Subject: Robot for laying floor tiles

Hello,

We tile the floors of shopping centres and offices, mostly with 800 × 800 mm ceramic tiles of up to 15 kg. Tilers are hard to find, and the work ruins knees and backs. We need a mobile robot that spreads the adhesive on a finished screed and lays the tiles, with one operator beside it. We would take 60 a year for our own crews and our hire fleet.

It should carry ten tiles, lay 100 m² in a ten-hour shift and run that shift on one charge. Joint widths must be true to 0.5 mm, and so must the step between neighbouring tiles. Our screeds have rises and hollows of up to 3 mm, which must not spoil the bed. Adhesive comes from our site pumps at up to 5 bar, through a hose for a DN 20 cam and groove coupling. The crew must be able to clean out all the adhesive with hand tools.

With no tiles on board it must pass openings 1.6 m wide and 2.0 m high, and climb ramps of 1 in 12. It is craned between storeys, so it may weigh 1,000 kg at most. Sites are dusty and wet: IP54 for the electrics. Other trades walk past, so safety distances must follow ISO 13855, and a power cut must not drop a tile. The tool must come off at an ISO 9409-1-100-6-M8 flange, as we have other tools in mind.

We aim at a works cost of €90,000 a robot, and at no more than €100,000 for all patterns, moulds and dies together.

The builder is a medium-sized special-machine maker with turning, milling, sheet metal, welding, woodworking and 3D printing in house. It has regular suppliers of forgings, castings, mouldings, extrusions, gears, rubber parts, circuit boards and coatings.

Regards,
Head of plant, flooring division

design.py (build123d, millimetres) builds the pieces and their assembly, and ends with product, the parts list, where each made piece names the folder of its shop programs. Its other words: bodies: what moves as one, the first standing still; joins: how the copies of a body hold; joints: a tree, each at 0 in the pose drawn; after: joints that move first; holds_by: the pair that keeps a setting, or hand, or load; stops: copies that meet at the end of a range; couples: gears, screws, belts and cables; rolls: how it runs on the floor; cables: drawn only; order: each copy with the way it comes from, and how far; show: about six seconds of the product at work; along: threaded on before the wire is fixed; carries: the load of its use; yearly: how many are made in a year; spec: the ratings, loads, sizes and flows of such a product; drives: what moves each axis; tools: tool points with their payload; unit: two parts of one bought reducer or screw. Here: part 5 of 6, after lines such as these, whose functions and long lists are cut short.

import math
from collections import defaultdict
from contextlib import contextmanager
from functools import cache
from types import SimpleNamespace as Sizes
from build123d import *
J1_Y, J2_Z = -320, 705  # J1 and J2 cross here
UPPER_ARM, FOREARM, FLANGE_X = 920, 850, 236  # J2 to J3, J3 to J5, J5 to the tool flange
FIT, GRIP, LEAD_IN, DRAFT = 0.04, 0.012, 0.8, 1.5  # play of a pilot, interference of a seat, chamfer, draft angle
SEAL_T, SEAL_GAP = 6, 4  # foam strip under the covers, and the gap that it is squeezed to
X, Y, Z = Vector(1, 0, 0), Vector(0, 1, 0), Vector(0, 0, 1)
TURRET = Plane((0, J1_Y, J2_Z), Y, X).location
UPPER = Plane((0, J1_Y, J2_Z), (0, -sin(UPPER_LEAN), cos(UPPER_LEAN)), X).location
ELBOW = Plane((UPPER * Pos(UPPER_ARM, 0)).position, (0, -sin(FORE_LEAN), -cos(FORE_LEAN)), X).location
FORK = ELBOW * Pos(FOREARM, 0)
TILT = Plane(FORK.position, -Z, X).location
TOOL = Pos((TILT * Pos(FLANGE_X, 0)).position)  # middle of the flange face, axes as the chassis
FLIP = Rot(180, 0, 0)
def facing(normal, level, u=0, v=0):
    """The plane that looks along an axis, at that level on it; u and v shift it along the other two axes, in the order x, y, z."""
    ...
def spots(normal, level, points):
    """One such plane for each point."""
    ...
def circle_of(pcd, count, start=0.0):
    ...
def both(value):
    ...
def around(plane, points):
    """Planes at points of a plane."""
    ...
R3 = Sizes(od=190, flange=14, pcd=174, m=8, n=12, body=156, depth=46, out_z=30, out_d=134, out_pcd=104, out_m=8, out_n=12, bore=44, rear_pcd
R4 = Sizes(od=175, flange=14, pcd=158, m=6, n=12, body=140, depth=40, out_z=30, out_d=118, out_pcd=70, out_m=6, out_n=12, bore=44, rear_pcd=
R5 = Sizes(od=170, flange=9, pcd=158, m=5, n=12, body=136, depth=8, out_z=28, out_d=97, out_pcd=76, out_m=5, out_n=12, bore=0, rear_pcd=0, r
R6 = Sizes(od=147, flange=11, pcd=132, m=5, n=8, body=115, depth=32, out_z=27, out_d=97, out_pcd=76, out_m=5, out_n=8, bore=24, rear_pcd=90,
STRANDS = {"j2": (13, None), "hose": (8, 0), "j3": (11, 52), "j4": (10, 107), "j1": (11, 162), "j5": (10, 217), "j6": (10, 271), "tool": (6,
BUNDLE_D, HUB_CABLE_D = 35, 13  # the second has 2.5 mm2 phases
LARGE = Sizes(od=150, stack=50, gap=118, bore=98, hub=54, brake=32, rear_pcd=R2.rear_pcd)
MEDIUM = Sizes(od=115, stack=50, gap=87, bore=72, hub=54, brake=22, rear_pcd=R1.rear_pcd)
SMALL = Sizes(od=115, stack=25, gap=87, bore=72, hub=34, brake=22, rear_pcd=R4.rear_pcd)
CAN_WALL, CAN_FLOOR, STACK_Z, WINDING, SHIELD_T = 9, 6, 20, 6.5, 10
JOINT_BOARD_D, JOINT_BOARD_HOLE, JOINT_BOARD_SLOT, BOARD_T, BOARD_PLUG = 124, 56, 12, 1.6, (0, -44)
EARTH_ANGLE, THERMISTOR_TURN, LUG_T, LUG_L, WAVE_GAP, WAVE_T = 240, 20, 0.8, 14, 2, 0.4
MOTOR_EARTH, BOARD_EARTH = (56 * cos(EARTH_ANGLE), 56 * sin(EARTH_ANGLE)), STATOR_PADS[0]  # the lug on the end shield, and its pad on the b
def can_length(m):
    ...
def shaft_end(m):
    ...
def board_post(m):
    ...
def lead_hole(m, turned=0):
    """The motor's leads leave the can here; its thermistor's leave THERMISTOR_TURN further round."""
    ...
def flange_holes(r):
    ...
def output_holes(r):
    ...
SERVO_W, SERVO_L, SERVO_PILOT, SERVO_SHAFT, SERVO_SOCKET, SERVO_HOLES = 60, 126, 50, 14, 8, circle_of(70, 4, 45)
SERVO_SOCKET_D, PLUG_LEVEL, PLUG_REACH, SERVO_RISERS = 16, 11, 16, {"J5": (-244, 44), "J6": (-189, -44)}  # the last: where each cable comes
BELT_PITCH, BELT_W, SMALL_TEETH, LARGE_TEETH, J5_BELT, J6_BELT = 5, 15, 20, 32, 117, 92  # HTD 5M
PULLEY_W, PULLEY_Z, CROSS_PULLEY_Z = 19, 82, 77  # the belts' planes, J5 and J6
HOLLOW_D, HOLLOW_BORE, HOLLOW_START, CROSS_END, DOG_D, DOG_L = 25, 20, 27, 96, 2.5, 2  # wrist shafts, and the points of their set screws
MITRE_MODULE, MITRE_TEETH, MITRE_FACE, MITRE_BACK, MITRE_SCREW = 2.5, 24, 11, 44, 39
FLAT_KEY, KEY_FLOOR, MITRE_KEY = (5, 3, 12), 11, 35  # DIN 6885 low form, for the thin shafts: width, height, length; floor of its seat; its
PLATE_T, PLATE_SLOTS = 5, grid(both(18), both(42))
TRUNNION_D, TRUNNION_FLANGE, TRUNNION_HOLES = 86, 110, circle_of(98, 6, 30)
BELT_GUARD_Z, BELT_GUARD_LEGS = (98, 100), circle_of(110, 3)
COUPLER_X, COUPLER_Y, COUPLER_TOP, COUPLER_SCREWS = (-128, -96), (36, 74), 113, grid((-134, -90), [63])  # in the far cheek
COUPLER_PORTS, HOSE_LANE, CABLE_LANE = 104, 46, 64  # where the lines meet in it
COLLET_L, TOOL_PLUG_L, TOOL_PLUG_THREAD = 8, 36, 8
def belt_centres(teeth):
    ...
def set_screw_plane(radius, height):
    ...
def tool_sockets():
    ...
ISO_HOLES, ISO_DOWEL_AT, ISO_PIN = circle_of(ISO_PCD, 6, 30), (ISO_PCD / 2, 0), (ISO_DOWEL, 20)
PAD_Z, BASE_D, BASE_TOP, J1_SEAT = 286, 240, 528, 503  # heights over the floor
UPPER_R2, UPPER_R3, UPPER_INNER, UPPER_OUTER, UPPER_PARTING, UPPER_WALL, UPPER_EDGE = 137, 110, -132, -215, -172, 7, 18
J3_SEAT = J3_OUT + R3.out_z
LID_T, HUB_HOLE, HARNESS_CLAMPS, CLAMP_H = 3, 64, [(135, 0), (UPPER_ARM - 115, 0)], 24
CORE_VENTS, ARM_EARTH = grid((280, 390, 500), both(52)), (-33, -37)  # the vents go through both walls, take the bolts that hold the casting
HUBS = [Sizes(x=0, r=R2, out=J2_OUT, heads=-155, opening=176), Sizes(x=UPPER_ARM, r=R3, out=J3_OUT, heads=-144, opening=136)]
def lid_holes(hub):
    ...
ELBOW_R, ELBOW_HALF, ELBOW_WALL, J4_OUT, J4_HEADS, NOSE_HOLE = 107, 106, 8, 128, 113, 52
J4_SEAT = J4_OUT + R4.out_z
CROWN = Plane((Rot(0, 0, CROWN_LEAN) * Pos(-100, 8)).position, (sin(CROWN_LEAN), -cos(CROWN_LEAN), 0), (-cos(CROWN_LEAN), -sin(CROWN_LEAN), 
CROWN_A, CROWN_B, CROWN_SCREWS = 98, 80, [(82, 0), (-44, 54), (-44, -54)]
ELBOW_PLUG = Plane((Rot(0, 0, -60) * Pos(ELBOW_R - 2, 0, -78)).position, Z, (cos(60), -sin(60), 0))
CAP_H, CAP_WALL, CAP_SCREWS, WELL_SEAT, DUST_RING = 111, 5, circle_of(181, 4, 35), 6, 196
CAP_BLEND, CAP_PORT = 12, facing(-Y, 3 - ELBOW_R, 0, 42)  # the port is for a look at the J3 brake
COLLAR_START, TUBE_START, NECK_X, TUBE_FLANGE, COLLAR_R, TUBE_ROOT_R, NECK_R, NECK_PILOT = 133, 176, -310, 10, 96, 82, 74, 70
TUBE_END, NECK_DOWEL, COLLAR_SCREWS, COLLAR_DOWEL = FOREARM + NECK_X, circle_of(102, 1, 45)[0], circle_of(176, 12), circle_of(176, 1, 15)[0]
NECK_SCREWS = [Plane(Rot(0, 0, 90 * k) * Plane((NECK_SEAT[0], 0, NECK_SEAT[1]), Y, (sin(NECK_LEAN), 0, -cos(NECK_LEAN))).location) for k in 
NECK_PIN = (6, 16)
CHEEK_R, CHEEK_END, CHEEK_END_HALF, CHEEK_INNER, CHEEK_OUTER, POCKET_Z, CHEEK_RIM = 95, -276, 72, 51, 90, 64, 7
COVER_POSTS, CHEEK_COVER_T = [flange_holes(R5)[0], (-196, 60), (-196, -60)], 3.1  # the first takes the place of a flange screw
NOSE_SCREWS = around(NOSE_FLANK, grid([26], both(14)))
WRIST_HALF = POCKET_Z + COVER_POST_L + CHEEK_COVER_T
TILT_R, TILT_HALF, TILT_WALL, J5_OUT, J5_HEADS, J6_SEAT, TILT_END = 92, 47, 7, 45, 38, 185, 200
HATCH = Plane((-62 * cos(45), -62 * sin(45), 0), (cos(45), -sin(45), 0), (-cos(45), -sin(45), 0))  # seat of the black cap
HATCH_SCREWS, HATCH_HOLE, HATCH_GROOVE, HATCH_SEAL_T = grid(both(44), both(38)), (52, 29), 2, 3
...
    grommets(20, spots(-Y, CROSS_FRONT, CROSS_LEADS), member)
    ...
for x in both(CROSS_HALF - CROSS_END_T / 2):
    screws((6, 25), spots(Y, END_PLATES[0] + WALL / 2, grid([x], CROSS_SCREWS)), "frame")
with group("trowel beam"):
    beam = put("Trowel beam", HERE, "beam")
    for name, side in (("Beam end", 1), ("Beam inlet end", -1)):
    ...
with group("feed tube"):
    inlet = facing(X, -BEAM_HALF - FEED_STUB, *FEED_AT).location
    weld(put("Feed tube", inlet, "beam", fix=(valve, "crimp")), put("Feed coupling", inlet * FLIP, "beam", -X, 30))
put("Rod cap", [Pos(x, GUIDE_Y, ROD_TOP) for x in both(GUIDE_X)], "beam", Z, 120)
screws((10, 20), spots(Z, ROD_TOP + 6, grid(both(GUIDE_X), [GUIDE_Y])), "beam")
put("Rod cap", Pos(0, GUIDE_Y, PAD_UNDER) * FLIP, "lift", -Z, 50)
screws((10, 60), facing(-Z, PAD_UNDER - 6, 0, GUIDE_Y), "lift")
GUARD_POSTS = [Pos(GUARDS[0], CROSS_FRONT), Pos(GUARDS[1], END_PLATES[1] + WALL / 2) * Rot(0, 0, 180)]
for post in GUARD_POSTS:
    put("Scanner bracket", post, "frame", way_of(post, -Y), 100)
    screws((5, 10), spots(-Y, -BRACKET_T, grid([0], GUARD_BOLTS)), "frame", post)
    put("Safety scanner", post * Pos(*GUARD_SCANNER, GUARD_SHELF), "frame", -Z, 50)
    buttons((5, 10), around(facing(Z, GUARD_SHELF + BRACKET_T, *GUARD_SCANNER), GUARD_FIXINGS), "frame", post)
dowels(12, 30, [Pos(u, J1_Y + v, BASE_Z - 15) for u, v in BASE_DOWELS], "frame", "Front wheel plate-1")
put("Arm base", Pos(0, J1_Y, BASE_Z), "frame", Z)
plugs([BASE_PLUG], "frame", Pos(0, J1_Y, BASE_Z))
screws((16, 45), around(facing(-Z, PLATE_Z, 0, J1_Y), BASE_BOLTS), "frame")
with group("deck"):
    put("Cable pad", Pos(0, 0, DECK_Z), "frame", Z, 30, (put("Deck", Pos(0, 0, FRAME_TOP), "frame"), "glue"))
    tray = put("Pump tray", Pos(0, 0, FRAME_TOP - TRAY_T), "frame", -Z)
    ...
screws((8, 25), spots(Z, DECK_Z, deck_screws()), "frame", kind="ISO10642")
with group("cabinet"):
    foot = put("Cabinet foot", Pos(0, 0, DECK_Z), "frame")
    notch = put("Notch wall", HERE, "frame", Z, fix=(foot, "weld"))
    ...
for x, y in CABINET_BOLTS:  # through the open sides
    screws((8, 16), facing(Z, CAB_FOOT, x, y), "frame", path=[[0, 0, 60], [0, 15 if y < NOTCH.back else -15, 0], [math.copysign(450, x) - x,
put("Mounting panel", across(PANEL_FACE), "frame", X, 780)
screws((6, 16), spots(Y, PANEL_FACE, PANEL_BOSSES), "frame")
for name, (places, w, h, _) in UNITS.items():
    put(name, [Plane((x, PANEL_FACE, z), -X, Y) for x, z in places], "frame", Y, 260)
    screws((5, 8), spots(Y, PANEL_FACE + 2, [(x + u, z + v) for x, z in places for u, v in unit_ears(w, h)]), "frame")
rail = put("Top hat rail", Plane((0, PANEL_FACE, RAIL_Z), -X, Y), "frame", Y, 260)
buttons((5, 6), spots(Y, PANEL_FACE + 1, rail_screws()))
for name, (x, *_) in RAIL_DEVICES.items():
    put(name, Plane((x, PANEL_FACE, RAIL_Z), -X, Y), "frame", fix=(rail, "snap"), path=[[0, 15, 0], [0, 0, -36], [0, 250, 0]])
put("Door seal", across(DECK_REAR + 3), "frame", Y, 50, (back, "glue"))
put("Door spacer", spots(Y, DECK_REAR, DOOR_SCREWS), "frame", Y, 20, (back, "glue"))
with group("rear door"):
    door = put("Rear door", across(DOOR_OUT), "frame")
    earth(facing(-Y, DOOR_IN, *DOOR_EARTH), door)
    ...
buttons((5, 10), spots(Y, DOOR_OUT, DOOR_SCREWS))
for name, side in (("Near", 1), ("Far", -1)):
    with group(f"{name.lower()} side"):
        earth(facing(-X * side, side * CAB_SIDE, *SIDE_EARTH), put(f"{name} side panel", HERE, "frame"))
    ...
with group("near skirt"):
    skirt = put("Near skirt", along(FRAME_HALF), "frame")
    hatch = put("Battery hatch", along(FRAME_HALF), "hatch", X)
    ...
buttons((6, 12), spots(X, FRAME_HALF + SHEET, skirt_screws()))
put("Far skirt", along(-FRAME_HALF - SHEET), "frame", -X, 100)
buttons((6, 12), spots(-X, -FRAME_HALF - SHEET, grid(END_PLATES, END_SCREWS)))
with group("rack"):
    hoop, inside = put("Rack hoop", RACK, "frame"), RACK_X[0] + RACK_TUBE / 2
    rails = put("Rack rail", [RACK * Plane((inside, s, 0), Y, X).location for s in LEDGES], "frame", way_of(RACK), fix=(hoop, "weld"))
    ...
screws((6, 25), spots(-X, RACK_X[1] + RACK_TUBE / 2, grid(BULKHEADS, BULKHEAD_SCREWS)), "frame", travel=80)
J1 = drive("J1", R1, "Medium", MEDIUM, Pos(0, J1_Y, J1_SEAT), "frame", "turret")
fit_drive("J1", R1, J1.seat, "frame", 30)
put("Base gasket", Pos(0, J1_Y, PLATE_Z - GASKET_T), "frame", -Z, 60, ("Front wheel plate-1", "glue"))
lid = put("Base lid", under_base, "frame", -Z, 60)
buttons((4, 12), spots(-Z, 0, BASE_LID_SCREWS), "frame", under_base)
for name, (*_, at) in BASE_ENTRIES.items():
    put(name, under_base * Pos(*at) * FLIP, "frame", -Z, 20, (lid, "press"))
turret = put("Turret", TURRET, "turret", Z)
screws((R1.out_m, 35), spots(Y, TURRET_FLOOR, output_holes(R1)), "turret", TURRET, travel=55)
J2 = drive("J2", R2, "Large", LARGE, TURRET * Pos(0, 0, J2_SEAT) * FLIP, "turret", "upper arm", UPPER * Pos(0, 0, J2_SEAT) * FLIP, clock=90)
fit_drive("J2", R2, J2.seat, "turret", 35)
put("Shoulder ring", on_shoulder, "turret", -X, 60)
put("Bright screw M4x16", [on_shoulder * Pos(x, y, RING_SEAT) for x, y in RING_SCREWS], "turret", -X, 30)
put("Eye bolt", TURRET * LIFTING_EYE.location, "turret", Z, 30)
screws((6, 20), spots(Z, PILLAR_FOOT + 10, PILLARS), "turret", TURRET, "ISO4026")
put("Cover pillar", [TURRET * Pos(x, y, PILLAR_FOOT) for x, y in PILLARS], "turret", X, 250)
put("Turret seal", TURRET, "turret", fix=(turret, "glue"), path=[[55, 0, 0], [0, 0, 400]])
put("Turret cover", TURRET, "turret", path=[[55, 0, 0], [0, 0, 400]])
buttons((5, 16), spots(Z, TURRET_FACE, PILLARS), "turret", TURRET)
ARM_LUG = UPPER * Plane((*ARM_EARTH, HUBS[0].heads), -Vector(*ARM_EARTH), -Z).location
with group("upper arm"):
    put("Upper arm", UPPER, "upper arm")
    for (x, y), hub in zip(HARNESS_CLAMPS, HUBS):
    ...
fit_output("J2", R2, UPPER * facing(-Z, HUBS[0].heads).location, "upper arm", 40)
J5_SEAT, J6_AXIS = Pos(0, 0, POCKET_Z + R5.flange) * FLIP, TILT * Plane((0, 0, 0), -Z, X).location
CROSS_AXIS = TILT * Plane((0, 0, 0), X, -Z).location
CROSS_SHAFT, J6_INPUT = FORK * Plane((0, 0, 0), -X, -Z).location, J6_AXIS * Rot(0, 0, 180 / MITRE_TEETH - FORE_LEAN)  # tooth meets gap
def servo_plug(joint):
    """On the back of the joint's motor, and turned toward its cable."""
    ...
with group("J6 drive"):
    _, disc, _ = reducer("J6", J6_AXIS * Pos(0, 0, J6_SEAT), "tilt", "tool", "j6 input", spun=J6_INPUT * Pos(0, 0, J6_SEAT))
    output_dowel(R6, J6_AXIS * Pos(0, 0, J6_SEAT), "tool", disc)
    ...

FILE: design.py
with group("trunnion"):
    trunnion = put("Trunnion", CROSS_AXIS, "tilt")
    gear_side, _ = bearing(6805, CROSS_AXIS * Pos(0, 0, MITRE_BACK), ("j6 cross shaft", None), ("tilt", trunnion), X)
    with group("cross shaft"):  # the pulley's bearing is pressed on by its inner ring while that lies open
        cross_shaft = put("Cross shaft", CROSS_SHAFT, "j6 cross shaft")
        bearing(6805, CROSS_AXIS * Pos(0, 0, 65), ("j6 cross shaft", cross_shaft), ("tilt", trunnion), X)
    fit("cross shaft", -X, 120)  # a stepped sleeve pushes the shaft's collar and the outer ring together; the anvil bears both rings of the gear's bearing
    JOINS.append([gear_side, cross_shaft, "press"])
    for z in (MITRE_KEY, CROSS_PULLEY_Z + PULLEY_W / 2):  # the keys carry the torque; the dog screws only keep gear and pulley in place
        key(z, "j6 cross shaft", CROSS_SHAFT, cross_shaft)
    put("Mitre gear", CROSS_SHAFT, "j6 cross shaft", X, 60)
    dog_screw(MITRE_SCREW, "j6 cross shaft", CROSS_SHAFT)

with group("forearm"):
    fork = put("Wrist fork", FORK, "forearm")
    buttons((4, 6), NOSE_SCREWS, "forearm", FORK)
    housing = put("Tilt housing", TILT, "tilt", -Z)
    with group("J5 reducer"):
        _, j5_output, _ = reducer("J5", FORK * J5_SEAT, "forearm", "tilt", "j5 input", turned=TILT * J5_SEAT)
        output_dowel(R5, TILT * J5_SEAT, "tilt", j5_output)
    fit("J5 reducer", X, 120)
    screws((R5.m, 20), spots(Z, POCKET_Z + R5.flange, flange_holes(R5)[1:]), "forearm", FORK)
    fit_output("J5", R5, TILT * facing(-Z, J5_HEADS).location, "tilt", 16)
    fit_drive("J6", R6, J6_AXIS * Pos(0, 0, J6_SEAT), "tilt", 20)
    fit("trunnion", -X, 150)
    screws((4, 16), spots(Z, TILT_HALF + 7, TRUNNION_HOLES), "tilt", CROSS_AXIS)
    _, outer = bearing(6812, CROSS_AXIS * Pos(0, 0, POCKET_Z - 4), ("tilt", trunnion), ("forearm", None), -X)
    put("Bearing plate", FORK * FLIP * Pos(0, 0, POCKET_Z), "forearm", -X, 120, (outer, "press"))
    screws((R5.m, 20), spots(-Z, -POCKET_Z - R5.flange, flange_holes(R5)[1:]), "forearm", FORK)
    put("Cross sleeve", CROSS_AXIS * Pos(0, 0, -J5_OUT - 9), "tilt", -X, 200, (j5_output, "glue"))
    for joint, side, teeth, level, driven in (("J5", 1, J5_BELT, PULLEY_Z, "j5 input"), ("J6", -1, J6_BELT, CROSS_PULLEY_Z, "j6 cross shaft")):
        cheek, rotor, out = FORK * Plane((0, 0, 0), -X, Z * side).location, f"{joint.lower()} motor", X * side
        servo = cheek * Pos(belt_centres(teeth), 0, POCKET_Z)
        spindle = servo * Rot(0, 0, teeth % 2 * 180 / SMALL_TEETH)
        pulley = spindle * Pos(0, 0, level - POCKET_Z)
        with group(f"{joint} servo"):
            put_unit([("Wrist servo", servo, "forearm"), ("Wrist servo shaft", spindle, rotor)])
            put("Motor plate", servo, "forearm", out, 60)
            screws((5, 12), spots(Z, PLATE_T, SERVO_HOLES), "forearm", servo)
            put("Motor pulley", pulley, rotor, out, 40)
            screws((4, 6), set_screw_plane((SERVO_SHAFT - FIT / 2) / 2 + 6, PULLEY_W / 2), rotor, pulley, "ISO4026")
        fit(f"{joint} servo", out, 200)
        screws((5, 12), spots(Z, PLATE_T, PLATE_SLOTS), "forearm", servo)
        put("Wrist pulley" if joint == "J5" else "Cross pulley", cheek * Pos(0, 0, level), driven, out, 40)
        if joint == "J5":
            screws((4, 8), set_screw_plane((HOLLOW_D - FIT / 2) / 2 + 8, level + PULLEY_W / 2), driven, cheek, "ISO4026", 18)
        else:
            dog_screw(level + PULLEY_W / 2, driven, cheek)
        put(f"{joint} belt", cheek * Pos(0, 0, level), "forearm", in_place="wound")  # hooked over the motor's pulley, slid onto the large one, then tensioned by the motor plate
        lid = FORK * (HERE if side > 0 else FLIP)
        if joint == "J6":
            put("Belt guard", lid, "forearm", out, 60)
            buttons((4, 35), spots(Z, BELT_GUARD_Z[1], BELT_GUARD_LEGS), "forearm", lid)
            put("Line coupler", FORK, "forearm", out, 60)
            screws((4, 10), spots(-Z, -POCKET_Z - 4, COUPLER_SCREWS), "forearm", FORK, travel=60)
            for socket in tool_sockets():
                put("Tool plug", FORK * socket.location, "forearm", path=[listed(way_of(FORK * socket.location) * (TOOL_PLUG_THREAD + 1)), listed(out * 40)])
    for k, (joint, side) in enumerate((("J6", 1), ("J5", -1))):  # each motor is plugged in from the other cheek
        lid, out = FORK * (HERE if side > 0 else FLIP), X * side
        put("Servo plug", servo_plug(joint), "forearm", out, 60, (f"Wrist servo-{2 - k}", "press"))
        put("Flange standoff", lid * Pos(*COVER_POSTS[0], POCKET_Z + R5.flange), "forearm", out, 60)
        put("Cover standoff", [lid * Pos(x, y, POCKET_Z) for x, y in COVER_POSTS[1:]], "forearm", out, 60)
        put("Cheek seal", lid * Pos(0, 0, CHEEK_OUTER), "forearm", out, 60, (fork, "glue"))
        put("Cheek cover", lid * Pos(0, 0, CHEEK_OUTER + SEAL_GAP), "forearm", out, 60)
        buttons((5, 10), spots(Z, WRIST_HALF, COVER_POSTS), "forearm", lid)
    put("Tilt seal", TILT * HATCH.offset(-HATCH_GROOVE).location, "tilt", way_of(TILT * HATCH.location), 60, (housing, "glue"))
    put("Tilt cap", TILT * HATCH.location, "tilt", way_of(TILT * HATCH.location), 60)
    screws((4, 12), around(HATCH.offset(WELL_SEAT), HATCH_SCREWS), "tilt", TILT)
    on_flange = J6_AXIS * Pos(0, 0, J6_SEAT + R6.out_z)
    flange = put("Tool flange", on_flange, "tool", -Z, 60)
    screws((5, 20), spots(Z, 12, output_holes(R6)), "tool", on_flange)
    put("Flange sleeve", J6_AXIS * Pos(0, 0, HOLLOW_START - 1), "tool", -Z, 250, (flange, "glue"))
    J4_AXIS = ELBOW * Plane((0, 0, 0), Y, X).location
    with group("forearm tube"):
        forearm = put("Forearm tube", J4_AXIS, "forearm")
        dowels(*NECK_PIN, [J4_AXIS * Pos(*NECK_DOWEL, TUBE_END - NECK_PIN[1] / 2)], "forearm", forearm)
    fit("forearm tube", way_of(J4_AXIS, -Z), 100)
    for pocket in NECK_SCREWS:
        put("Bright screw M10x40", J4_AXIS * pocket.location, "forearm", way_of(J4_AXIS * pocket.location), 100)
    dowels(5, 12, [J4_AXIS * Pos(*COLLAR_DOWEL, TUBE_START + 6) * FLIP], "forearm", forearm)
    put("Forearm collar", J4_AXIS, "forearm", way_of(J4_AXIS, -Z), 100)
    for x, y in COLLAR_SCREWS:
        put("Bright screw M6x20", J4_AXIS * Pos(x, y, TUBE_START + TUBE_FLANGE), "forearm", path=[listed(way_of(J4_AXIS) * 25), listed(way_of(J4_AXIS, Vector(x, y)))])
    J4 = drive("J4", R4, "Small", SMALL, J4_AXIS * Pos(0, 0, J4_SEAT) * Rot(0, 180, 0), "forearm", "elbow")
    fit_drive("J4", R4, J4.seat, "forearm", 25)
    elbow = put("Elbow", ELBOW, "elbow", way_of(J4_AXIS, -Z), 100)
    screws((R4.out_m, 25), spots(-X, J4_HEADS, output_holes(R4)), "elbow", ELBOW, travel=300)
    J3 = drive("J3", R3, "Medium", MEDIUM, ELBOW * Pos(0, 0, J3_SEAT) * Rot(0, 180, 0), "elbow", "upper arm", UPPER * Pos(UPPER_ARM, 0, J3_SEAT) * FLIP)
    fit_drive("J3", R3, J3.seat, "elbow", 30)
    plugs([ELBOW_PLUG], "elbow", ELBOW)
    put("Dust ring", ELBOW * Pos(0, 0, -ELBOW_HALF) * FLIP, "elbow", -X, 40, (elbow, "glue"))
    put("Cap standoff", [ELBOW * Pos(x, y, ELBOW_HALF) for x, y in CAP_SCREWS], "elbow", X, 120)
    put("Cap seal", ELBOW * Pos(0, 0, ELBOW_HALF), "elbow", X, 130, (elbow, "glue"))
    put("Elbow cap", ELBOW * Pos(0, 0, ELBOW_HALF + SEAL_GAP), "elbow", X, 120)
    buttons((4, 12), spots(Z, ELBOW_HALF + SEAL_GAP + CAP_H, CAP_SCREWS), "elbow", ELBOW)
    plugs([CAP_PORT], "elbow", ELBOW * Pos(0, 0, ELBOW_HALF + SEAL_GAP))
    put("Crown cap", ELBOW * CROWN.location, "elbow", way_of(ELBOW * CROWN.location), 60)
    screws((4, 12), around(CROWN.offset(WELL_SEAT), CROWN_SCREWS), "elbow", ELBOW)
fit("forearm", X, 600)
fit_output("J3", R3, UPPER * facing(-Z, HUBS[1].heads, UPPER_ARM, 0).location, "upper arm", 40)
for name, hub in zip(("Shoulder lid", "Elbow lid"), HUBS):
    put(name, UPPER * Pos(hub.x, 0, UPPER_OUTER), "upper arm", -X, 40)
    buttons((4, 12), around(facing(-Z, UPPER_OUTER, hub.x, 0), lid_holes(hub)), "upper arm", UPPER)

# The gripper.
dowels(*ISO_PIN, [TOOL * Pos(-ISO_DOWEL_AT[0], 0, 10) * FLIP], "tool", flange)
with group("gripper top"):
    put("Carrier plate", TOOL * Pos(0, 0, UNDER), "tool")
    with group("camera rail"):
        on_rail = TOOL * Pos(0, RAIL_Y, -ADAPTER_H)
        put("Camera rail", on_rail, "tool")
        for side in both(1):
            half = on_rail * Rot(0, 0, 90 - 90 * side)
            clamp = put("Conduit block", half * Pos(CLAMP_X, 0, RAIL_T), "tool", Z, 80)
            buttons((5, 20), around(facing(-Z, 0, CLAMP_X, 0), CLAMP_SCREWS), "tool", half)
            put("Conduit", half * facing(X, CLAMP_X - 15, 0, CONDUIT_Z + ADAPTER_H).location, "tool", X * side, 250, (clamp, "glue"))
            put("Camera", half * Pos(CAMERA_X, 0, RAIL_T), "tool", X * side, 100)
            put("Ring light", half * Pos(CAMERA_X, 0), "tool", -Z, 50)
            screws((4, 25), around(facing(-Z, -10, CAMERA_X, 0), CAMERA_SCREWS), "tool", half)
    fit("camera rail", Z, 100)
    screws((5, 16), spots(Z, RAIL_T, RAIL_SCREWS), "tool", on_rail)
    with group("hood"):
        hood = put("Gripper hood", TOOL, "tool")
        for side in both(1):
            put("Hood cheek", TOOL * along(side * (HOOD_HALF + HOOD_CHEEK_T / 2) - HOOD_CHEEK_T / 2), "tool", X * side, 50, (hood, "weld"))
    fit("hood", Z, 150)
    for side in both(1):
        buttons((4, 12), spots(X * side, side * (HOOD_HALF + HOOD_CHEEK_T), [(y, UNDER + CARRIER_PLATE / 2) for y in HOOD_FIXINGS]), "tool", TOOL)
    with group("box tray"):
        tray = put("Box tray", TOOL, "tool")
        clinch(3, spots(Y, BOX_Y[0] + BOX_SHEET + SHEET, BOX_FIXINGS), tray, "tool", TOOL)
        clinch(3, around(facing(Y, BOX_Y[1], *GRIPPER_BOARD_AT), GRIPPER_BOARD_HOLES), tray, "tool", TOOL)
        clinch(3, around(facing(Y, BOX_Y[1], *NETWORK_AT), NETWORK_SCREWS), tray, "tool", TOOL)
        for name, plane in zip(("Gland 4x4", "Gland 6+4", "Gland 4x4", "Gland 2x5"), spots(Y, BOX_Y[1], BOX_LEADS) + [facing(Z, UNDER, *BOX_TOP_LEAD)]):
            gland(name, plane, "tool", TOOL)
    fit("box tray", -Z, 50)
    screws((5, 12), spots(-Z, UNDER - SHEET, BOX_SCREWS), "tool", TOOL, "ISO7380", path=[[0, 0, -40], [0, -300, 0]])
    board = TOOL * facing(-Y, BOX_Y[1] - SHEET, *GRIPPER_BOARD_AT).location
    put("Box standoff", [board * Pos(u, v) for u, v in GRIPPER_BOARD_HOLES], "tool", -Y, 150)
    put("Gripper board", board * Pos(0, 0, 10), "tool", -Y, 150)
    buttons((3, 6), spots(Z, 10 + BOARD_T, GRIPPER_BOARD_HOLES), "tool", board)
    network = TOOL * facing(-Y, BOX_Y[1] - SHEET, *NETWORK_AT).location
    put("Network switch", network, "tool", -Y, 150)
    buttons((3, 6), spots(Z, 2, NETWORK_SCREWS), "tool", network)
    with group("box front"):
        front = put("Box front", TOOL, "tool")
        put("Rating plate", TOOL * facing(-Y, BOX_Y[0], *BOX_LABEL).location, "tool", -Y, 30, (front, "glue"))
        switch("Push button", facing(-Y, BOX_Y[0], *BOX_BUTTON), BOX_SHEET, "tool", TOOL)
    fit("box front", -Y, 300)
    buttons((3, 6), spots(-Y, BOX_Y[0], BOX_FIXINGS), "tool", TOOL)
    for name, at in (("Valve manifold", MANIFOLD_AT), ("Cup filter", FILTER_AT)):
        put(name, TOOL * Pos(*at, UNDER), "tool", -Z, 250)
        screws((5, 20), around(facing(Z, -ADAPTER_H, *at), MANIFOLD_SCREWS), "tool", TOOL)
    put("Gripper post", [TOOL * Pos(x, y, CUP_TOP + ISOLATOR_H) for x, y in POSTS], "tool", -Z, 250)
    screws((8, 25), spots(Z, -ADAPTER_H, POSTS), "tool", TOOL)
    put("Gripper brace", [TOOL * Plane((*a, UNDER), Vector(*b) - Vector(*a), Z).location * across(BRACE_T / 2) for a, b in zip(mirrored(BRACE_TOP), mirrored(BRACE_FOOT))], "tool", -Z, 250)
    screws((8, 25), spots(Z, -ADAPTER_H, mirrored(BRACE_TOP)), "tool", TOOL)
    put("Isolator", [TOOL * Pos(x, y, CUP_TOP) for x, y in POSTS + mirrored(BRACE_FOOT)], "tool", -Z, 60)
put("Gripper adapter", TOOL * Rot(0, 0, 180), "tool", -Z, 60)
fit("gripper top", -Z, 150)
screws((8, 70), spots(-Z, UNDER, ISO_HOLES), "tool", TOOL)
with group("cup plate"):
    put("Cup plate", TOOL * Pos(0, 0, CUP_TOP - CUP_T), "tool")
    put("Edge bar", TOOL * across(-CUP_LONG), "tool", -Y, 40)
    buttons((4, 12), spots(-Y, -CUP_LONG - 4, [(x, CUP_TOP - CUP_T / 2) for x in EDGE_BAR_SCREWS]), "tool", TOOL)
    put("Cup stem", [TOOL * Pos(x, y, CUP_TOP) for x, y in CUPS], "tool", Z, 40)
    screws((5, 12), spots(Z, CUP_TOP + 6, [(x + u, y + v) for x, y in CUPS for u, v in STEM_SCREWS]), "tool", TOOL)
    put("Push-in fitting", [TOOL * Pos(x, y, CUP_TOP + STEM_H) for x, y in CUPS], "tool", Z, 30)
    for x, y in CUPS:
        put_unit([(name, TOOL * Pos(x, y, CUP_TOP - CUP_T - 2), "tool") for name in ("Cup fitting", "Suction cup")], -Z, 40)
    put("Vibrator", [TOOL * Pos(x, y, CUP_TOP) for x, y in VIBRATORS], "tool", Z, 60)
    screws((6, 16), spots(-Z, CUP_TOP - CUP_T, [(x + u, y + v) for x, y in VIBRATORS for u, v in VIBRATOR_SCREWS]), "tool", TOOL)
    put("Height sensor", [TOOL * Pos(x, y, CUP_TOP) for x, y in GAUGES], "tool", Z, 120)
    screws((4, 12), spots(Z, CUP_TOP + 5, [(x + u, y + v) for x, y in GAUGES for u, v in SENSOR_SCREWS]), "tool", TOOL)
fit("cup plate", -Z, 150)
screws((8, 16), spots(-Z, CUP_TOP - CUP_T, POSTS + mirrored(BRACE_FOOT)), "tool", TOOL)


# ---------------------------------------------------------------- cables and hoses
def on(body, frame, *points):
    """Corners of a route; a fourth value is that corner's own bend radius."""
    return [(body, (frame * Pos(p[:3])).position, *p[3:]) for p in points]


def fixed(*points):
    return on("frame", HERE, *points)


def cable(d, route, finish="black rubber"):
    """Straight from corner to corner, round bends of a little over three diameters or more."""
    ways = [(b[1] - a[1]).normalized() for a, b in zip(route, route[1:])]
    through = [(*route[0], ways[0])]
    for (body, corner, *radius), a, b in zip(route[1:], ways, ways[1:]):
        back = max([3.05 * d, *radius]) * math.tan(math.radians(a.get_angle(b) / 2))
        through += [(body, corner - a * back, a), (body, corner + b * back, b)]
    CABLES.append({"d": d, "finish": finish, "through": [[body, listed(p), listed(way)] for body, p, way in through + [(*route[-1], ways[-1])]]})


def port(unit, name, k=0):
    """The floor of a socket in the cabinet."""
    (places, _, h, _), (u, depth, side, _) = UNITS[unit], SOCKETS[unit][name]
    return places[k][0] + u, PANEL_FACE + depth, places[k][1] + side * (h / 2 - SOCKET_DEPTH)


def through_deck():
    """Size and place of the harness and of each cable where they pass the deck's slot."""
    level, bundle = DECK_Z + CABLE_PAD_T / 2, port("Arm controller", "harness")[:2]
    found = [(SOCKETS["Arm controller"]["harness"][3], bundle)]
    for one in CABLES:
        points = [Vector(p) for _, p, _ in one["through"]]
        for a, b in zip(points, points[1:]):
            if (a.Z - level) * (b.Z - level) < 0:
                at = tuple(a + (b - a) * ((level - a.Z) / (b.Z - a.Z)))[:2]
                found += [(one["d"], at)] * (DECK_SLOT[1] < at[1] < DECK_SLOT[2] and math.dist(at, bundle) > BUNDLE_D / 2)
    return found


def strand(name):
    """One of the eight lines of the arm's harness."""
    ways = [(b - a).normalized() for (_, a), (_, b) in zip(HARNESS, HARNESS[1:])]
    d, angle = STRANDS[name]
    off = Vector() if angle is None else Vector(*circle_of(STRANDS["j2"][0] + d, 1, angle)[0])
    route = [(HARNESS[0][0], HARNESS[0][1] + off)]
    for (body, corner), a, b in zip(HARNESS[1:], ways, ways[1:] + ways[-1:]):
        lean = off.dot(b) / (1 + a.dot(b))
        route.append((body, corner + off - a * lean))
        off -= (a + b) * lean
    return route


def board_face(m):
    return can_length(m) + SHIELD_T + board_post(m) + BOARD_T


def onto_board(body, drive_at, m, corner, d):
    """From the sleeve, round and back down onto the joint board's plugs; the loop widens for its bends."""
    here, plug, face = Vector(*tuple((drive_at.back.inverse() * Pos(corner)).position)[:2]), Vector(*BOARD_PLUG), board_face(m)
    out = (plug - here).normalized() * (3.8 * d - (plug - here).length / 2)
    return on(body, drive_at.back, *[(p.X, p.Y, face + z) for p, z in ((here, d), (here - out, 7 * d), (plug + out, 7 * d), (plug, d), (plug, 0))])


def onto_servo(joint, *corners):
    """Up past the motor into the other cheek, and into its plug."""
    plug = servo_plug(joint)
    return on("forearm", FORK, *corners) + on("forearm", plug, ((plug.inverse() * FORK * Pos(SERVO_RISERS[joint])).position.X, 0, PLUG_LEVEL), (PLUG_REACH - 4, 0, PLUG_LEVEL))


def terminal(x, y, side=1):
    """On top of the device that stands there on the rail, or under it."""
    _, (_, high, _), *_ = min(RAIL_DEVICES.values(), key=lambda device: abs(device[0] - x) - device[1][0] / 2)
    return x, y, RAIL_Z + side * high / 2


def slack_loop(r, z, bend, lane, start):
    """In the far cheek, three quarters round J5 and in to its axis: it winds up and opens like a clock spring, and isn't twisted."""
    return on("forearm", FORK, (start, lane, -COUPLER_PORTS), (start + 12, lane, -COUPLER_PORTS), (r, r, z, r - 5), (r, -r, z, r - 5), (-r, -r, z, bend))


def slack_coil(z, corners):
    """Four turns under the gripper's carrier plate; J6 takes one off or adds one, and the lines stand still in the wrist."""
    square = [(-COIL_R, COIL_R), (-COIL_R, -COIL_R), (COIL_R, -COIL_R), (COIL_R, COIL_R)]
    return on("tool", TOOL, (16, COIL_R, z + 3), *[(*square[k % 4], z - k * COIL_PITCH / 4, COIL_R - 1 if k else 28) for k in range(corners)])


CABLES, HOSE, RED, BLUE, EARTH = [], "#3d7fd0 plastic", "red rubber", "blue rubber", "#7fb800 rubber"
COIL_R, COIL_PITCH = 48, 16
OVER_BATTERY, UNDER_UNITS, BETWEEN_UNITS, OVER_UNITS, DUCT_X = FRAME_TOP - TRAY_T - CLAMP_H, 450, 708, RAIL_Z + 90, 50
RADIO, BRANCHES, FEED_RELAY, FUSE, CONTACTOR, RETURN, RELAY, TERMINALS, LIFT_DRIVER, PUMP_RELAY, MOTION_RELAY, MAINS = (x for x, *_ in RAIL_DEVICES.values())
POLES = [BRANCHES + 18 * (k - 2.5) for k in range(6)]


def down_the_duct(x0, x, y, lift=0):
    """From a device on the rail, over the computer and down between arm controller and inverter."""
    return [terminal(x0, 346), (x0, 346, OVER_UNITS + lift), (TERMINALS - 44 + x / 3, 396, OVER_UNITS + lift), (x, 396, 705), (x, y, 655)]


# The harness is of torsion cable and runs on the axis of each joint that it passes. It is clamped only under the pump tray and in the upper arm, and slides in every grommet and
# sleeve between: J1's twist spreads over a metre.
HARNESS = (fixed(port("Arm controller", "harness"), (-22, 368, OVER_BATTERY), (-22, 40, OVER_BATTERY), (HARNESS_UP[0], -130, OVER_BATTERY), (*HARNESS_UP, OVER_BATTERY), (*HARNESS_UP, 210), (0, J1_Y, 210))
           + on("turret", TURRET, (0, -116, 0), (0, -116, 127), (0, 0, 127)) + on("upper arm", UPPER, (0, 0, -184), (UPPER_ARM, 0, -184))
           + on("elbow", ELBOW, (0, 0, 175), (0, 106, 175), (0, 106, 20), (65, 59, 8), (90, 0, 0)) + on("forearm", FORK, (-294, 0, 0)))
TO_BASE, TO_SHOULDER, TO_ELBOW, TO_FOREARM = 6, 9, 12, 17  # corners of the harness on the way there
MOTOR_ROUTES = {"j1": strand("j1")[:TO_BASE] + fixed((0, J1_Y - BOARD_PLUG[1], 210)) + on("frame", J1.back, (*BOARD_PLUG, board_face(MEDIUM))),
                "j2": strand("j2")[:TO_SHOULDER] + on("turret", J2.back, (*BOARD_PLUG, board_face(LARGE) + 45), (*BOARD_PLUG, board_face(LARGE))),
                "j3": strand("j3")[:TO_ELBOW] + onto_board("elbow", J3, MEDIUM, strand("j3")[TO_ELBOW][1], STRANDS["j3"][0]),
                "j4": strand("j4")[:TO_FOREARM] + onto_board("forearm", J4, SMALL, strand("j4")[TO_FOREARM][1], STRANDS["j4"][0]),
                "j5": strand("j5") + onto_servo("J5", (-266, 38, 12), (*SERVO_RISERS["J5"], -20)),
                "j6": strand("j6") + onto_servo("J6", (-264, -43, 0), (*SERVO_RISERS["J6"], 0))}
for name, route in MOTOR_ROUTES.items():
    cable(STRANDS[name][0], route, "orange rubber")
BOARD_Y = BOX_Y[1] - SHEET - 10 - BOARD_T  # face of the gripper board
JOINS_HARNESS, PLUG_ENDS = tuple(strand("tool")[0][1])[:2], [x + side * (TOOL_PLUG_L - 4) for x, side in zip(COUPLER_X, both(1))]
cable(6, fixed(*down_the_duct(TERMINALS - 44, 30, JOINS_HARNESS[1], -8), (30, JOINS_HARNESS[1], 440), (*JOINS_HARNESS, 440)) + strand("tool")[1:]
      + on("forearm", FORK, (-261, 44, -8), (-230, 49, -8), (-230, 49, -107), (-192, 50, -107), (-171, CABLE_LANE, -COUPLER_PORTS), (PLUG_ENDS[0], CABLE_LANE, -COUPLER_PORTS)))
cable(6, slack_loop(64, -107, 34, CABLE_LANE, PLUG_ENDS[1]) + on("forearm", FORK, (-64, 3.6, -107)) + on("forearm", TILT, (4.6, 1, -107)) + on("tilt", TILT, (4.6, 1, 4))
      + on("tool", TOOL, (4, 1, -66)) + slack_coil(-100, 17) + on("tool", TOOL, (-COIL_R, -50, -176), (4, -85, -235), (4, -190, -235), (-36, -190, -188), (-36, BOARD_Y, -188)))
behind, branch = (TANK_AT[0], HOSE_DROP[1]), HEAD_Z + TEE_LEVEL
cable(8, fixed((TANK_AT[0], TANK_AT[1] + TEE_BRANCH - 10, branch), (*behind, branch), (*behind, 990), (*HOSE_DROP, 920), (*HOSE_DROP, OVER_BATTERY)) + strand("hose")[2:]
      + on("forearm", FORK, (-261, 36, 6), (-221, 37, 6), (-221, 37, -110), (-178, 40, -110), (-152, HOSE_LANE, -COUPLER_PORTS), (COUPLER_X[0], HOSE_LANE, -COUPLER_PORTS)), HOSE)
cable(8, slack_loop(55, -110.5, 0, HOSE_LANE, COUPLER_X[1]) + on("forearm", FORK, (-55, -3.3, -110.5)) + on("forearm", TILT, (-0.8, -3.5, -110.5)) + on("tilt", TILT, (-0.8, -3.5, -1.5))
      + on("tool", TOOL, (-1.5, -3.5, -58)) + slack_coil(-92, 18) + on("tool", TOOL, (MANIFOLD_AT[0] - 44, -COIL_R, -160)), HOSE)
for body, at, m in (("frame", J1, MEDIUM), ("turret", J2, LARGE), ("elbow", J3, MEDIUM), ("forearm", J4, SMALL)):
    shield, lug = can_length(m) + SHIELD_T, at.back * Pos(*MOTOR_EARTH, can_length(m) + SHIELD_T) * Rot(0, 0, EARTH_ANGLE + 90)
    winding = STACK_Z + m.stack + WINDING
    for d, place, z in ((6.5, lead_hole(m), winding), (2, lead_hole(m, THERMISTOR_TURN), winding), (3, (0, 45), shield + m.brake), (3, (36, 0), shaft_end(m))):  # stator, thermistor, brake, encoder
        cable(d, on(body, at.back, (*place, shield + board_post(m)), (*place, z)))
    cable(3, on(body, lug, (LUG_L, 0, 2.5), (LUG_L + 11, 0, 2.5)) + on(body, at.back, (*BOARD_EARTH, shield + board_post(m))), EARTH)

cable(4, on("turret", J2.back, (BOARD_EARTH[0], BOARD_PLUG[1], board_face(LARGE)), (BOARD_EARTH[0], BOARD_PLUG[1], board_face(LARGE) + 32)) + strand("j1")[TO_SHOULDER:TO_SHOULDER + 1]
      + on("upper arm", ARM_LUG, (math.hypot(*ARM_EARTH) - 10.5, 0, 2.5), (LUG_L, 0, 2.5)), EARTH)  # bonds the upper arm, which has no motor of its own

# Vacuum: cups > cup filter > valve manifold > arm > tee on top of the reservoir > filter with check valve > pump. The valves and all after them see filtered air; the reservoir drains at its bottom.
cable(8, fixed((PUMP_AT[0] + 30, 10, 476), (VALVE_AT[0], 10, 476), (VALVE_AT[0], 170, 476), (VALVE_AT[0], 170, 760), (*VALVE_AT, 880), (*VALVE_AT, HEAD_Z - 95)), HOSE)
cable(8, fixed((*TANK_AT, HEAD_Z + TEE_TOP - 10), (*TANK_AT, 1102), (*VALVE_AT, 1102), (*VALVE_AT, HEAD_Z)), HOSE)
cable(8, on("tool", TOOL, (FILTER_AT[0] + 26, -82, UNDER - 18), (MANIFOLD_AT[0] - 44, -82, UNDER - 18)), HOSE)
for x, y in CUPS:
    inlet = (FILTER_AT[0] + x / 12, FILTER_AT[1] + y / 5)
    cable(8, on("tool", TOOL, (*inlet, UNDER - FILTER_PORTS), (*inlet, -214), (x, y, -214), (x, y, CUP_TOP + STEM_H + 5)), HOSE)

# From the gripper board and the network switch.
NETWORK_Y = BOX_Y[1] - SHEET - NETWORK_SIZE[2]
cable(4, on("tool", TOOL, (0, BOARD_Y, -130), (0, -182, -130), (NETWORK_AT[0] - 25, -182, -130), (NETWORK_AT[0] - 25, NETWORK_Y, -130)))
for side in both(1):
    x, z, socket = 5 * side, NETWORK_AT[1] + 12 + 4 * side, NETWORK_AT[0] + 10 + 12 * side
    cable(5, on("tool", TOOL, (socket, NETWORK_Y, z), (socket, -184, z), (x, -180, z), (x, -180, CONDUIT_Z), (x, RAIL_Y, CONDUIT_Z), (side * (CAMERA_X - 45), RAIL_Y, CONDUIT_Z)))
    cable(3, on("tool", TOOL, *[(side * (CAMERA_X + u), RAIL_Y, z) for u, z in ((28, -20), (39, -20), (39, -ADAPTER_H))]))
    tails = [[(255, -96, -239), (240, -165, -265), (272, -165, -265)], [(150, -30, -231), (268, -30, -231)], [(130, 185, -231), (188, 185, -231)], [(130, 225, -239), (240, 225, -265), (272, 225, -265)]]
    for k, tail in enumerate(tails):  # front vibrator, two height sensors, rear vibrator
        pad, hole = GRIPPER_BOARD_AT[0] + side * (46 - 6 * k), (side * (94 - 8 * (k // 2)), tail[0][2])
        cable(4, on("tool", TOOL, (pad, BOARD_Y, -185), (pad, -180 - 5 * k, -185), (hole[0], -180 - 5 * k, hole[1]), (hole[0], -96, hole[1]), *[(side * u, v, w) for u, v, w in tail]))
cable(4, on("tool", TOOL, (-17, BOARD_Y, -190), (-17, -170, -190), (-5, -170, -235), (-5, -80, -235), (20, -80, -150), (MANIFOLD_AT[0] - 44, -80, -150)))
cable(3, on("tool", TOOL, (20, BOARD_Y, -160), (20, -175, -160), (BOX_BUTTON[0], -175, BOX_BUTTON[1]), (BOX_BUTTON[0], BOX_Y[0] + 42, BOX_BUTTON[1])))

# Wheel modules: each servo drive feeds one hub motor, through the slewing ring, and one steering motor.
for k, (corner, at) in enumerate(CORNERS.items()):
    side, y, front = math.copysign(1, at.position.X), 345 + 14 * k, corner.startswith("front")
    for name, d, u, dz in (("hub", HUB_CABLE_D, 4, 0), ("steering", 6, -7, -12)):
        lane, start = side * (WHEEL_CABLE[0] + u if front else 281 + 2 * u), port("Wheel servo", name, k)
        route = fixed(start, (*start[:2], BETWEEN_UNITS - dz), (DUCT_X + u, y, BETWEEN_UNITS - dz), (DUCT_X + u, y, UNDER_UNITS + dz), (lane, y, UNDER_UNITS + dz))
        route += fixed((lane, y, WHEEL_CABLE[1]), (lane, -240, WHEEL_CABLE[1])) if front else fixed((lane, y, 391))
        if name == "hub":
            route += on("frame", at, (-8, 0, WHEEL_CABLE[1] if front else 310)) + on(f"{corner} carrier", at, (-8, 0, 218), (LEG_X - 34, 0, 168), (LEG_X - 34, 0, AXLE_Z + 30))
        else:
            route += on("frame", at, (lane * side - TRACK, 0, PLATE_Z + STEER_PLUG[1]), (STEER_PLUG[0] - STEER_CENTRES, 0, PLATE_Z + STEER_PLUG[1]))
        cable(d, route, "orange rubber")


def over(d, x0, to, finish="black rubber", y=334, lift=0):
    """From the top of a device on the rail, over and down onto a unit."""
    cable(d, fixed(terminal(x0, y), (x0, y, OVER_UNITS + lift), (*to[:2], OVER_UNITS + lift), to), finish)


def to_rail(d, route, x, y=346, lift=0, finish="black rubber"):
    """From a part in the cabinet up over the panel, and down into a device on the rail."""
    cable(d, fixed(*route, (*route[-1][:2], OVER_UNITS + lift), (x, y, OVER_UNITS + lift), terminal(x, y)), finish)


def link(d, x0, x1, y, lift, finish="black rubber"):
    """From one device on the rail to another."""
    over(d, x0, terminal(x1, y), finish, y, lift)


def from_battery(y, x):
    return [(BATTERY.half + 27, y, FLOOR_Z + PLATE + 186), (BATTERY.half + 27, y, 354), (x, y, 354)]


def to_front(d, start, side, place, tail, moving=()):
    """From the duct, under the deck and past the arm's base, through the end plate; place: which of three in that grommet."""
    (u, v), low = circle_of(7.4, 3, 90)[place], 333 - 6 * place
    x, z = CROSS_LEADS[1][0] + u, CROSS_LEADS[1][1] + v
    ahead = [(112, 230, 382), (116, -205, 383 - 5 * place), (127, -270, low), (127, -400, low), (x, -452, z), (x, tail[0], z), *tail[1:]]
    cable(d, fixed(*start, (*start[-1][:2], 382), *[(side * a, b, c) for a, b, c in ahead]) + list(moving))


# 48 V.
for x, y, finish, end in ((34, BATTERY.sockets[0], RED, FUSE + 12), (84, BATTERY.sockets[3], BLUE, RETURN - 18)):
    to_rail(14, from_battery(y, x) + [(x, 391, 354), (x, 391, 430), (x * 0.7 + 6, 391, 480), (x * 0.7 + 6, 391, 640), (x * 0.7 + 6, 434, 740)], end, 326, 10, finish)
cable(5, fixed(*from_battery(BATTERY.sockets[1], 66), (66, 342, 354), port("Computer", "battery")))
cable(4, fixed(*from_battery(BATTERY.sockets[2], 50), (50, 394, 354), (50, 394, 640), (48, 432, 740), (48, 432, KEY_AT[1]), (KEY_AT[0], 432, KEY_AT[1]), (KEY_AT[0], DOOR_OUT - 42, KEY_AT[1])))
link(14, FUSE - 12, CONTACTOR + 22, 348, 6, RED)
over(14, CONTACTOR - 18, port("Inverter", "plus"), RED, 324, 30)
over(14, RETURN + 18, port("Inverter", "minus"), BLUE, 348, 14)
link(12, CONTACTOR - 18, POLES[1] + 9, 346, 44, RED)
for k in range(4):
    over(6, POLES[k], port("Wheel servo", "plus", k), RED, 330, 7 * k)
    over(6, RETURN - 9 + 6 * k, port("Wheel servo", "minus", k), BLUE, 336, 30 + 7 * k)
    over(4, RELAY - 18 + 5 * k, port("Wheel servo", "safety", k), y=330, lift=-24 + 5 * k)
    start, end = port("Computer", f"bus {k}"), port("Wheel servo", "bus", k)
    cable(4, fixed(start, (*start[:2], 728 - 5 * k), (*end[:2], 728 - 5 * k), end))
link(6, FUSE - 12, POLES[4], 322, -12, RED)
over(8, FUSE - 12, terminal(POLES[5], 350), RED, 334, -2)
over(6, POLES[4], port("Converter", "plus"), RED, 338, 66)
over(6, RETURN + 4, port("Converter", "minus"), BLUE, 322, 60)
# 230 V and earth.
over(12, MAINS + 18, port("Inverter", "mains"))
over(12, MAINS - 18, port("Arm controller", "mains"), y=322, lift=18)
for k, route in enumerate(([(*FRAME_EARTH, PAD_Z + 14), (*FRAME_EARTH, 440), (-80, 460, 460), (-80, 460, 740), (-90, 440, 800)], [(CABINET_EARTH[0], NOTCH.back + SHEET + 14, CABINET_EARTH[1]), (0, 356, CABINET_EARTH[1])],
                           [(DOOR_EARTH[0], DOOR_IN - 14, DOOR_EARTH[1]), (DOOR_EARTH[0], 440, DOOR_EARTH[1])], *[[(side * (CAB_SIDE - 14), *SIDE_EARTH), (side * 360, *SIDE_EARTH)] for side in both(1)],
                           [port("Inverter", "earth")], [port("Arm controller", "earth")])):  # frame, cabinet, door, side panels, inverter, arm controller
    to_rail(4, route, TERMINALS + 18 + 5 * k, 340, 12 if k else -6, EARTH)
# 24 V and signals.
over(6, TERMINALS + 8, port("Converter", "out"), y=322, lift=38)
for d, name in ((5, "supply"), (8, "signals"), (3, "lift")):
    cable(d, fixed(port("Computer", name), terminal(*port("Computer", name)[:2], -1)))
over(5, RELAY + 6, port("Arm controller", "safety"), y=346, lift=-14)
over(5, RELAY - 16, port("Arm controller", "zones"), y=346, lift=-20)
over(6, TERMINALS - 48, port("Arm controller", "supply"), y=322, lift=22)
for k, (x0, x1) in enumerate(((RELAY + 18, TERMINALS - 36), (RELAY - 6, CONTACTOR + 4), (RELAY - 12, RADIO), (RELAY + 12, MOTION_RELAY - 6), (TERMINALS + 2, MOTION_RELAY + 6), (MOTION_RELAY, LIFT_DRIVER - 5),
                              (TERMINALS - 4, PUMP_RELAY - 4), (MOTION_RELAY + 3, FEED_RELAY + 5), (TERMINALS - 40, FEED_RELAY - 5))):
    link(3, x0, x1, 320, -29 + 4 * (k % 4))
start, end = port("Computer", "arm"), port("Arm controller", "bus")
cable(5, fixed(start, (*start[:2], 704), (*end[:2], 704), end))
for k, (x, z) in enumerate((STOP_AT, NEAR_STOP)):
    to_rail(4, [(x, DOOR_OUT - 42, z), (x, 432, z)], RELAY + 14 * k, 352, -12 - 5 * k)
to_rail(4, [(ALARM_AT[0], DOOR_OUT - 42, ALARM_AT[1]), (ALARM_AT[0], 432, ALARM_AT[1])], TERMINALS - 8, 352, -23)
cable(4, fixed((42 - DECK_HALF, *SIDE_STOP), (RELAY - 12, *SIDE_STOP), terminal(RELAY - 12, SIDE_STOP[0])))
for d, (x, z), end in ((4, RELEASE_AT, port("Arm controller", "release")), (5, SELECTOR_AT, port("Arm controller", "selector"))):
    cable(d, fixed((x, DOOR_OUT - 42, z), (x, end[1], z), (*end[:2], z - 50), end))
for k, (x, z) in enumerate(FANS):
    to_rail(3, [(x + 45, DOOR_IN - 18, z + 60)], TERMINALS - 30 + 5 * k, 352, -28)
FRONT_LEADS = ([(4, x, CAB_FRONT + 42, z, TERMINALS - 24 + 6 * k, "black rubber") for k, (x, z) in enumerate(BUTTONS)]
               + [(8, x, CAB_FRONT + 16, z, end, "black rubber") for end, (x, z) in zip((FEED_RELAY, TERMINALS + 2), HOODS[1:])]
               + [(8, HOODS[0][0], CAB_FRONT + 16, HOODS[0][1] + dz, end, finish) for dz, end, finish in ((16, POLES[5], RED), (-16, RETURN - 4, BLUE))])  # the last two: the charger's inlet
for k, (d, x, y, z, end, finish) in enumerate(FRONT_LEADS):
    cable(d, fixed((x, y, z), (x, 90 + 30 * k, z), (x, 90 + 30 * k, 1050 + 9 * k), (x, 328, 1050 + 9 * k), (end, 328, 1050 + 9 * k), terminal(end, 328)), finish)
cable(4, fixed((166, VALVE_AT[1] + 18, 1005), (166, 60, 1005), (234, 60, 1005), (234, 346, 1026), (TERMINALS - 14, 346, 1026), terminal(TERMINALS - 14, 346)))
cable(5, fixed((PUMP_AT[0] + 30, 30, 460), (162, 30, 460), (162, 150, 440), (234, 150, 440), (234, 200, 440), (234, 200, 1034), (PUMP_RELAY + 4, 334, 1034), terminal(PUMP_RELAY + 4, 334)))
end = port("Computer", "scanner")
cable(6, fixed((*SCANNER_AT, CAB_TOP + BLOCK_H), (*SCANNER_AT, 1095), (SCANNER_AT[0], end[1], 1095), (*end[:2], 1095), end))
for k, (x, y) in enumerate(AERIALS):
    end = port("Computer", f"aerial {k}")
    cable(3, fixed((x, y, CAB_TOP - 12), (x, y, 1090), (*end[:2], 1090), end))
GAUGE_Y, GUARD_PLUGS = CROSS_FRONT - GAUGE_OUT, [tuple((post * Pos(*GUARD_SCANNER, GUARD_SHELF)).position) for post in GUARD_POSTS]
for name, side in (("far sensor", -1), ("near sensor", 1)):
    to_front(4, [port("Computer", name)], side, 0, [GAUGE_Y, (GAUGE_X, GAUGE_Y, 333), (GAUGE_X, GAUGE_Y, GAUGE_Z + 100)])
to_front(4, down_the_duct(LIFT_DRIVER + 5, 36, 342, -4), 1, 1, [GUIDE_Y, (30, GUIDE_Y, 328)])
to_front(4, down_the_duct(RELAY - 2, 74, 342, -18), -1, 1, [-510, (-FRONT_STOP[0], -510, FRONT_STOP[1]), (-FRONT_STOP[0], CROSS_FRONT + 42, FRONT_STOP[1])])
to_front(4, down_the_duct(FEED_RELAY, 43, 342, 4), 1, 2, [-520, (40, -520, 230), (-110, -520, 200), (-110, -505, 140), (-60, FEED_AT[0], 140)],
         on("beam", HERE, (-60, FEED_AT[0], FEED_AT[1] + FEED_VALVE_H)))  # the loop takes up the beam's lift
x, y, z = GUARD_PLUGS[0]
to_front(6, down_the_duct(RELAY + 2, 81, 342, -10), -1, 2, [y - 5, (150, y - 5, 250), (-x, y, 250), (-x, y, z)])
x, y, z = GUARD_PLUGS[1]
cable(6, fixed(*down_the_duct(RELAY + 8, 81, 360, -2), (81, 360, 380), (CROSS_LEADS[1][0], 425, CROSS_LEADS[1][1]), (CROSS_LEADS[1][0], 505, CROSS_LEADS[1][1]), (CROSS_LEADS[1][0], y, 245), (x, y, 245), (x, y, z)))

# Supply and control.
# 48 V: battery (206 Ah, 300 A) > main fuse 250 A > contactor > inverter (10 kW, 210 A) and, each by a 32 A breaker, four wheel servo drives (20 A). Arm and wheels never run together, so
#   the fuse sees 225 A at most, and that for seconds: the mean is 1 kW, and the door's two fans carry the losses off. All returns meet on the return block; battery and inverter
#   leads are 50 mm2, the hub motors' phases 2.5 mm2 (16 A). The key switch has its own lead to the battery's switch. The first service connector is the charger's inlet: plus by a 63 A breaker to the main fuse, ahead of the
#   contactor, and minus to the return block.
# 230 V: inverter (three phases) > mains breaker (32 A, 30 mA) > arm controller (six motors, 8.95 kW) > one hybrid cable a joint, with phases, earth, brake, encoder and thermistor:
#   13 mm with 1.5 mm2 for J2 (10 A, 25 at its peak), 11 mm with 1 mm2 for J1 and J3, 10 mm with 0.5 mm2 for the rest. J1 to J4 end on a joint board, whose plug has two 23 A contacts a
#   core; it passes the phases to the stator and the earth to a lug on the end shield, and so to the casting, switches the brake and feeds the encoder. J5 and J6 plug into the backs of
#   their servo motors. The upper arm has a lug, and frame, cabinet, door and side panels each an earth stud.
# 24 V: main fuse > 20 A breaker > converter (25 A), all ahead of the contactor > fused terminals > computer, the arm controller's logic and brake outputs (6 A), safety relay, radio receiver,
#   the three scanners, fans, power alarm, filter valve, the beam's height sensors, push buttons and the third service connector; > pump relay, which the vacuum switch works > pump (4 A);
#   > motion relay > lift driver > lift actuator (3 A), > feed relay > feed valve (0.6 A), and, by a core of the tool cable, the coil of the vibrators' relay.
#   The tool cable (5 A and one Ethernet pair) runs from the terminals to the gripper board, which switches vibrators and valves and reads height sensors and button. The network switch
#   beside it takes that pair, feeds both cameras, and has the RS-485 line of the board and the inclinometer.
# Adhesive: the feed relay's second contact starts the site's pump, through the second service connector. Both are on only while the robot backs off, and only as long as the beam's
#   height sensors find the roll before the comb too low; at any stop the valve's spring shuts it.
# Stop: four stop buttons (cross member, rack side, two on the rear door), the operator's radio stop and the two safety scanners go to the safety relay. It opens the motion relay at once and
#   has arm and wheels brought to rest on a ramp; half a second later it drops the safe torque off inputs and the contactor, and the brakes fall in. The 24 V stay on: the selector on the
#   rear door chooses one joint, and the button beside it lifts that brake for as long as it is held, with the motor's phases shorted so that the link sinks slowly.
#   With no power the hold valve stays open and the check valve shuts, so the reservoir keeps the tile on the cups, and the alarm on the rear door sounds from its own battery.
# Fields: the scanners stand at opposite corners, outside both skirts, and guard 3.3 m toward the laying place (ISO 13855: 2.1 m beyond the tile). When tile or gripper come down to 250
#   above the floor, the arm controller's safe zone output has the safety relay choose the front scanner's laying field, which leaves out the tile's place and what lies in its shadow. With that
#   field the arm moves only at a safely limited 50 mm/s, and only while the operator holds the radio's enabling key: these are the relay's eighth and ninth inputs.

if __name__ == "__main__":
    assembly = Compound(children=[
        AT["Floor plate"][0] * shape("Floor plate"),  # Floor plate-1
        *[place * shape("Battery catch") for place in AT["Battery catch"]],  # Battery catch
        *[place * shape("Bulkhead") for place in AT["Bulkhead"]],  # Bulkhead
        AT["Front wheel plate"][0] * shape("Front wheel plate"),  # Front wheel plate-1
        *[place * shape("Front web") for place in AT["Front web"]],  # Front web
        *[place * shape("End plate") for place in AT["End plate"]],  # End plate
        AT["Rear wheel plate"][0] * shape("Rear wheel plate"),  # Rear wheel plate-1
        *[place * shape("Rear web") for place in AT["Rear web"]],  # Rear web
        *[place * shape("Earth stud") for place in AT["Earth stud"]],  # Earth stud
        *[place * shape("Grommet 30") for place in AT["Grommet 30"]],  # Grommet 30
        *[place * shape("Grommet 20") for place in AT["Grommet 20"]],  # Grommet 20
        AT["Grommet 42"][0] * shape("Grommet 42"),  # Grommet 42-1
        *[place * shape("Lifting lug") for place in AT["Lifting lug"]],  # Lifting lug
        *[place * shape("Corner buffer") for place in AT["Corner buffer"]],  # Corner buffer
        *[place * shape("Slewing ring outer") for place in AT["Slewing ring outer"]],  # Slewing ring outer
        *[place * shape("Slewing ring inner") for place in AT["Slewing ring inner"]],  # Slewing ring inner
        *[place * shape("Cap screw M5x30") for place in AT["Cap screw M5x30"]],  # Cap screw M5x30
        *[place * shape("Steering gear") for place in AT["Steering gear"]],  # Steering gear
        *[place * shape("Cap screw M5x35") for place in AT["Cap screw M5x35"]],  # Cap screw M5x35
        *[place * shape("Dowel 6x20") for place in AT["Dowel 6x20"]],  # Dowel 6x20
        *[place * shape("Steering motor") for place in AT["Steering motor"]],  # Steering motor
        *[place * shape("Steering shaft") for place in AT["Steering shaft"]],  # Steering shaft
        *[place * shape("Steering pinion") for place in AT["Steering pinion"]],  # Steering pinion
        *[place * shape("Set screw M4x8") for place in AT["Set screw M4x8"]],  # Set screw M4x8
        *[place * shape("Cap screw M5x20") for place in AT["Cap screw M5x20"]],  # Cap screw M5x20
        *[place * shape("Gear guard") for place in AT["Gear guard"]],  # Gear guard
        *[place * shape("Button screw M5x10") for place in AT["Button screw M5x10"]],  # Button screw M5x10
        *[place * shape("Carrier disc") for place in AT["Carrier disc"]],  # Carrier disc
        *[place * shape("Carrier leg") for place in AT["Carrier leg"]],  # Carrier leg
        *[place * shape("Button screw M8x25") for place in AT["Button screw M8x25"]],  # Button screw M8x25
        *[place * shape("Hub drive") for place in AT["Hub drive"]],  # Hub drive
        *[place * shape("Wheel") for place in AT["Wheel"]],  # Wheel
        *[place * shape("Cap screw M8x35") for place in AT["Cap screw M8x35"]],  # Cap screw M8x35
        AT["Battery"][0] * shape("Battery"),  # Battery-1
        *[place * shape("Cap screw M8x20") for place in AT["Cap screw M8x20"]],  # Cap screw M8x20
        AT["Cross member"][0] * shape("Cross member"),  # Cross member-1
        *[place * shape("Cross member end") for place in AT["Cross member end"]],  # Cross member end
        *[place * shape("Lashing eye") for place in AT["Lashing eye"]],  # Lashing eye
        *[place * shape("Guide block") for place in AT["Guide block"]],  # Guide block
        *[place * shape("Guide bush") for place in AT["Guide bush"]],  # Guide bush
        *[place * shape("Cap screw M6x20") for place in AT["Cap screw M6x20"]],  # Cap screw M6x20
        AT["Lift actuator"][0] * shape("Lift actuator"),  # Lift actuator-1
        AT["Lift rod"][0] * shape("Lift rod"),  # Lift rod-1
        *[place * shape("Cap screw M6x16") for place in AT["Cap screw M6x16"]],  # Cap screw M6x16
        *[place * shape("Sensor bracket") for place in AT["Sensor bracket"]],  # Sensor bracket
        *[place * shape("Button screw M4x8") for place in AT["Button screw M4x8"]],  # Button screw M4x8
        *[place * shape("Height sensor") for place in AT["Height sensor"]],  # Height sensor
        *[place * shape("Cap screw M4x10") for place in AT["Cap screw M4x10"]],  # Cap screw M4x10
        *[place * shape("Stop button") for place in AT["Stop button"]],  # Stop button
        *[place * shape("Switch nut") for place in AT["Switch nut"]],  # Switch nut
        *[place * shape("Cap screw M6x25") for place in AT["Cap screw M6x25"]],  # Cap screw M6x25
        AT["Trowel beam"][0] * shape("Trowel beam"),  # Trowel beam-1
        AT["Beam end"][0] * shape("Beam end"),  # Beam end-1
        AT["Beam inlet end"][0] * shape("Beam inlet end"),  # Beam inlet end-1
        *[place * shape("Beam pad") for place in AT["Beam pad"]],  # Beam pad
        *[place * shape("Rod bush") for place in AT["Rod bush"]],  # Rod bush
        AT["Trowel comb"][0] * shape("Trowel comb"),  # Trowel comb-1
        *[place * shape("Button screw M4x6") for place in AT["Button screw M4x6"]],  # Button screw M4x6
        *[place * shape("Guide rod") for place in AT["Guide rod"]],  # Guide rod
        *[place * shape("Cap screw M10x30") for place in AT["Cap screw M10x30"]],  # Cap screw M10x30
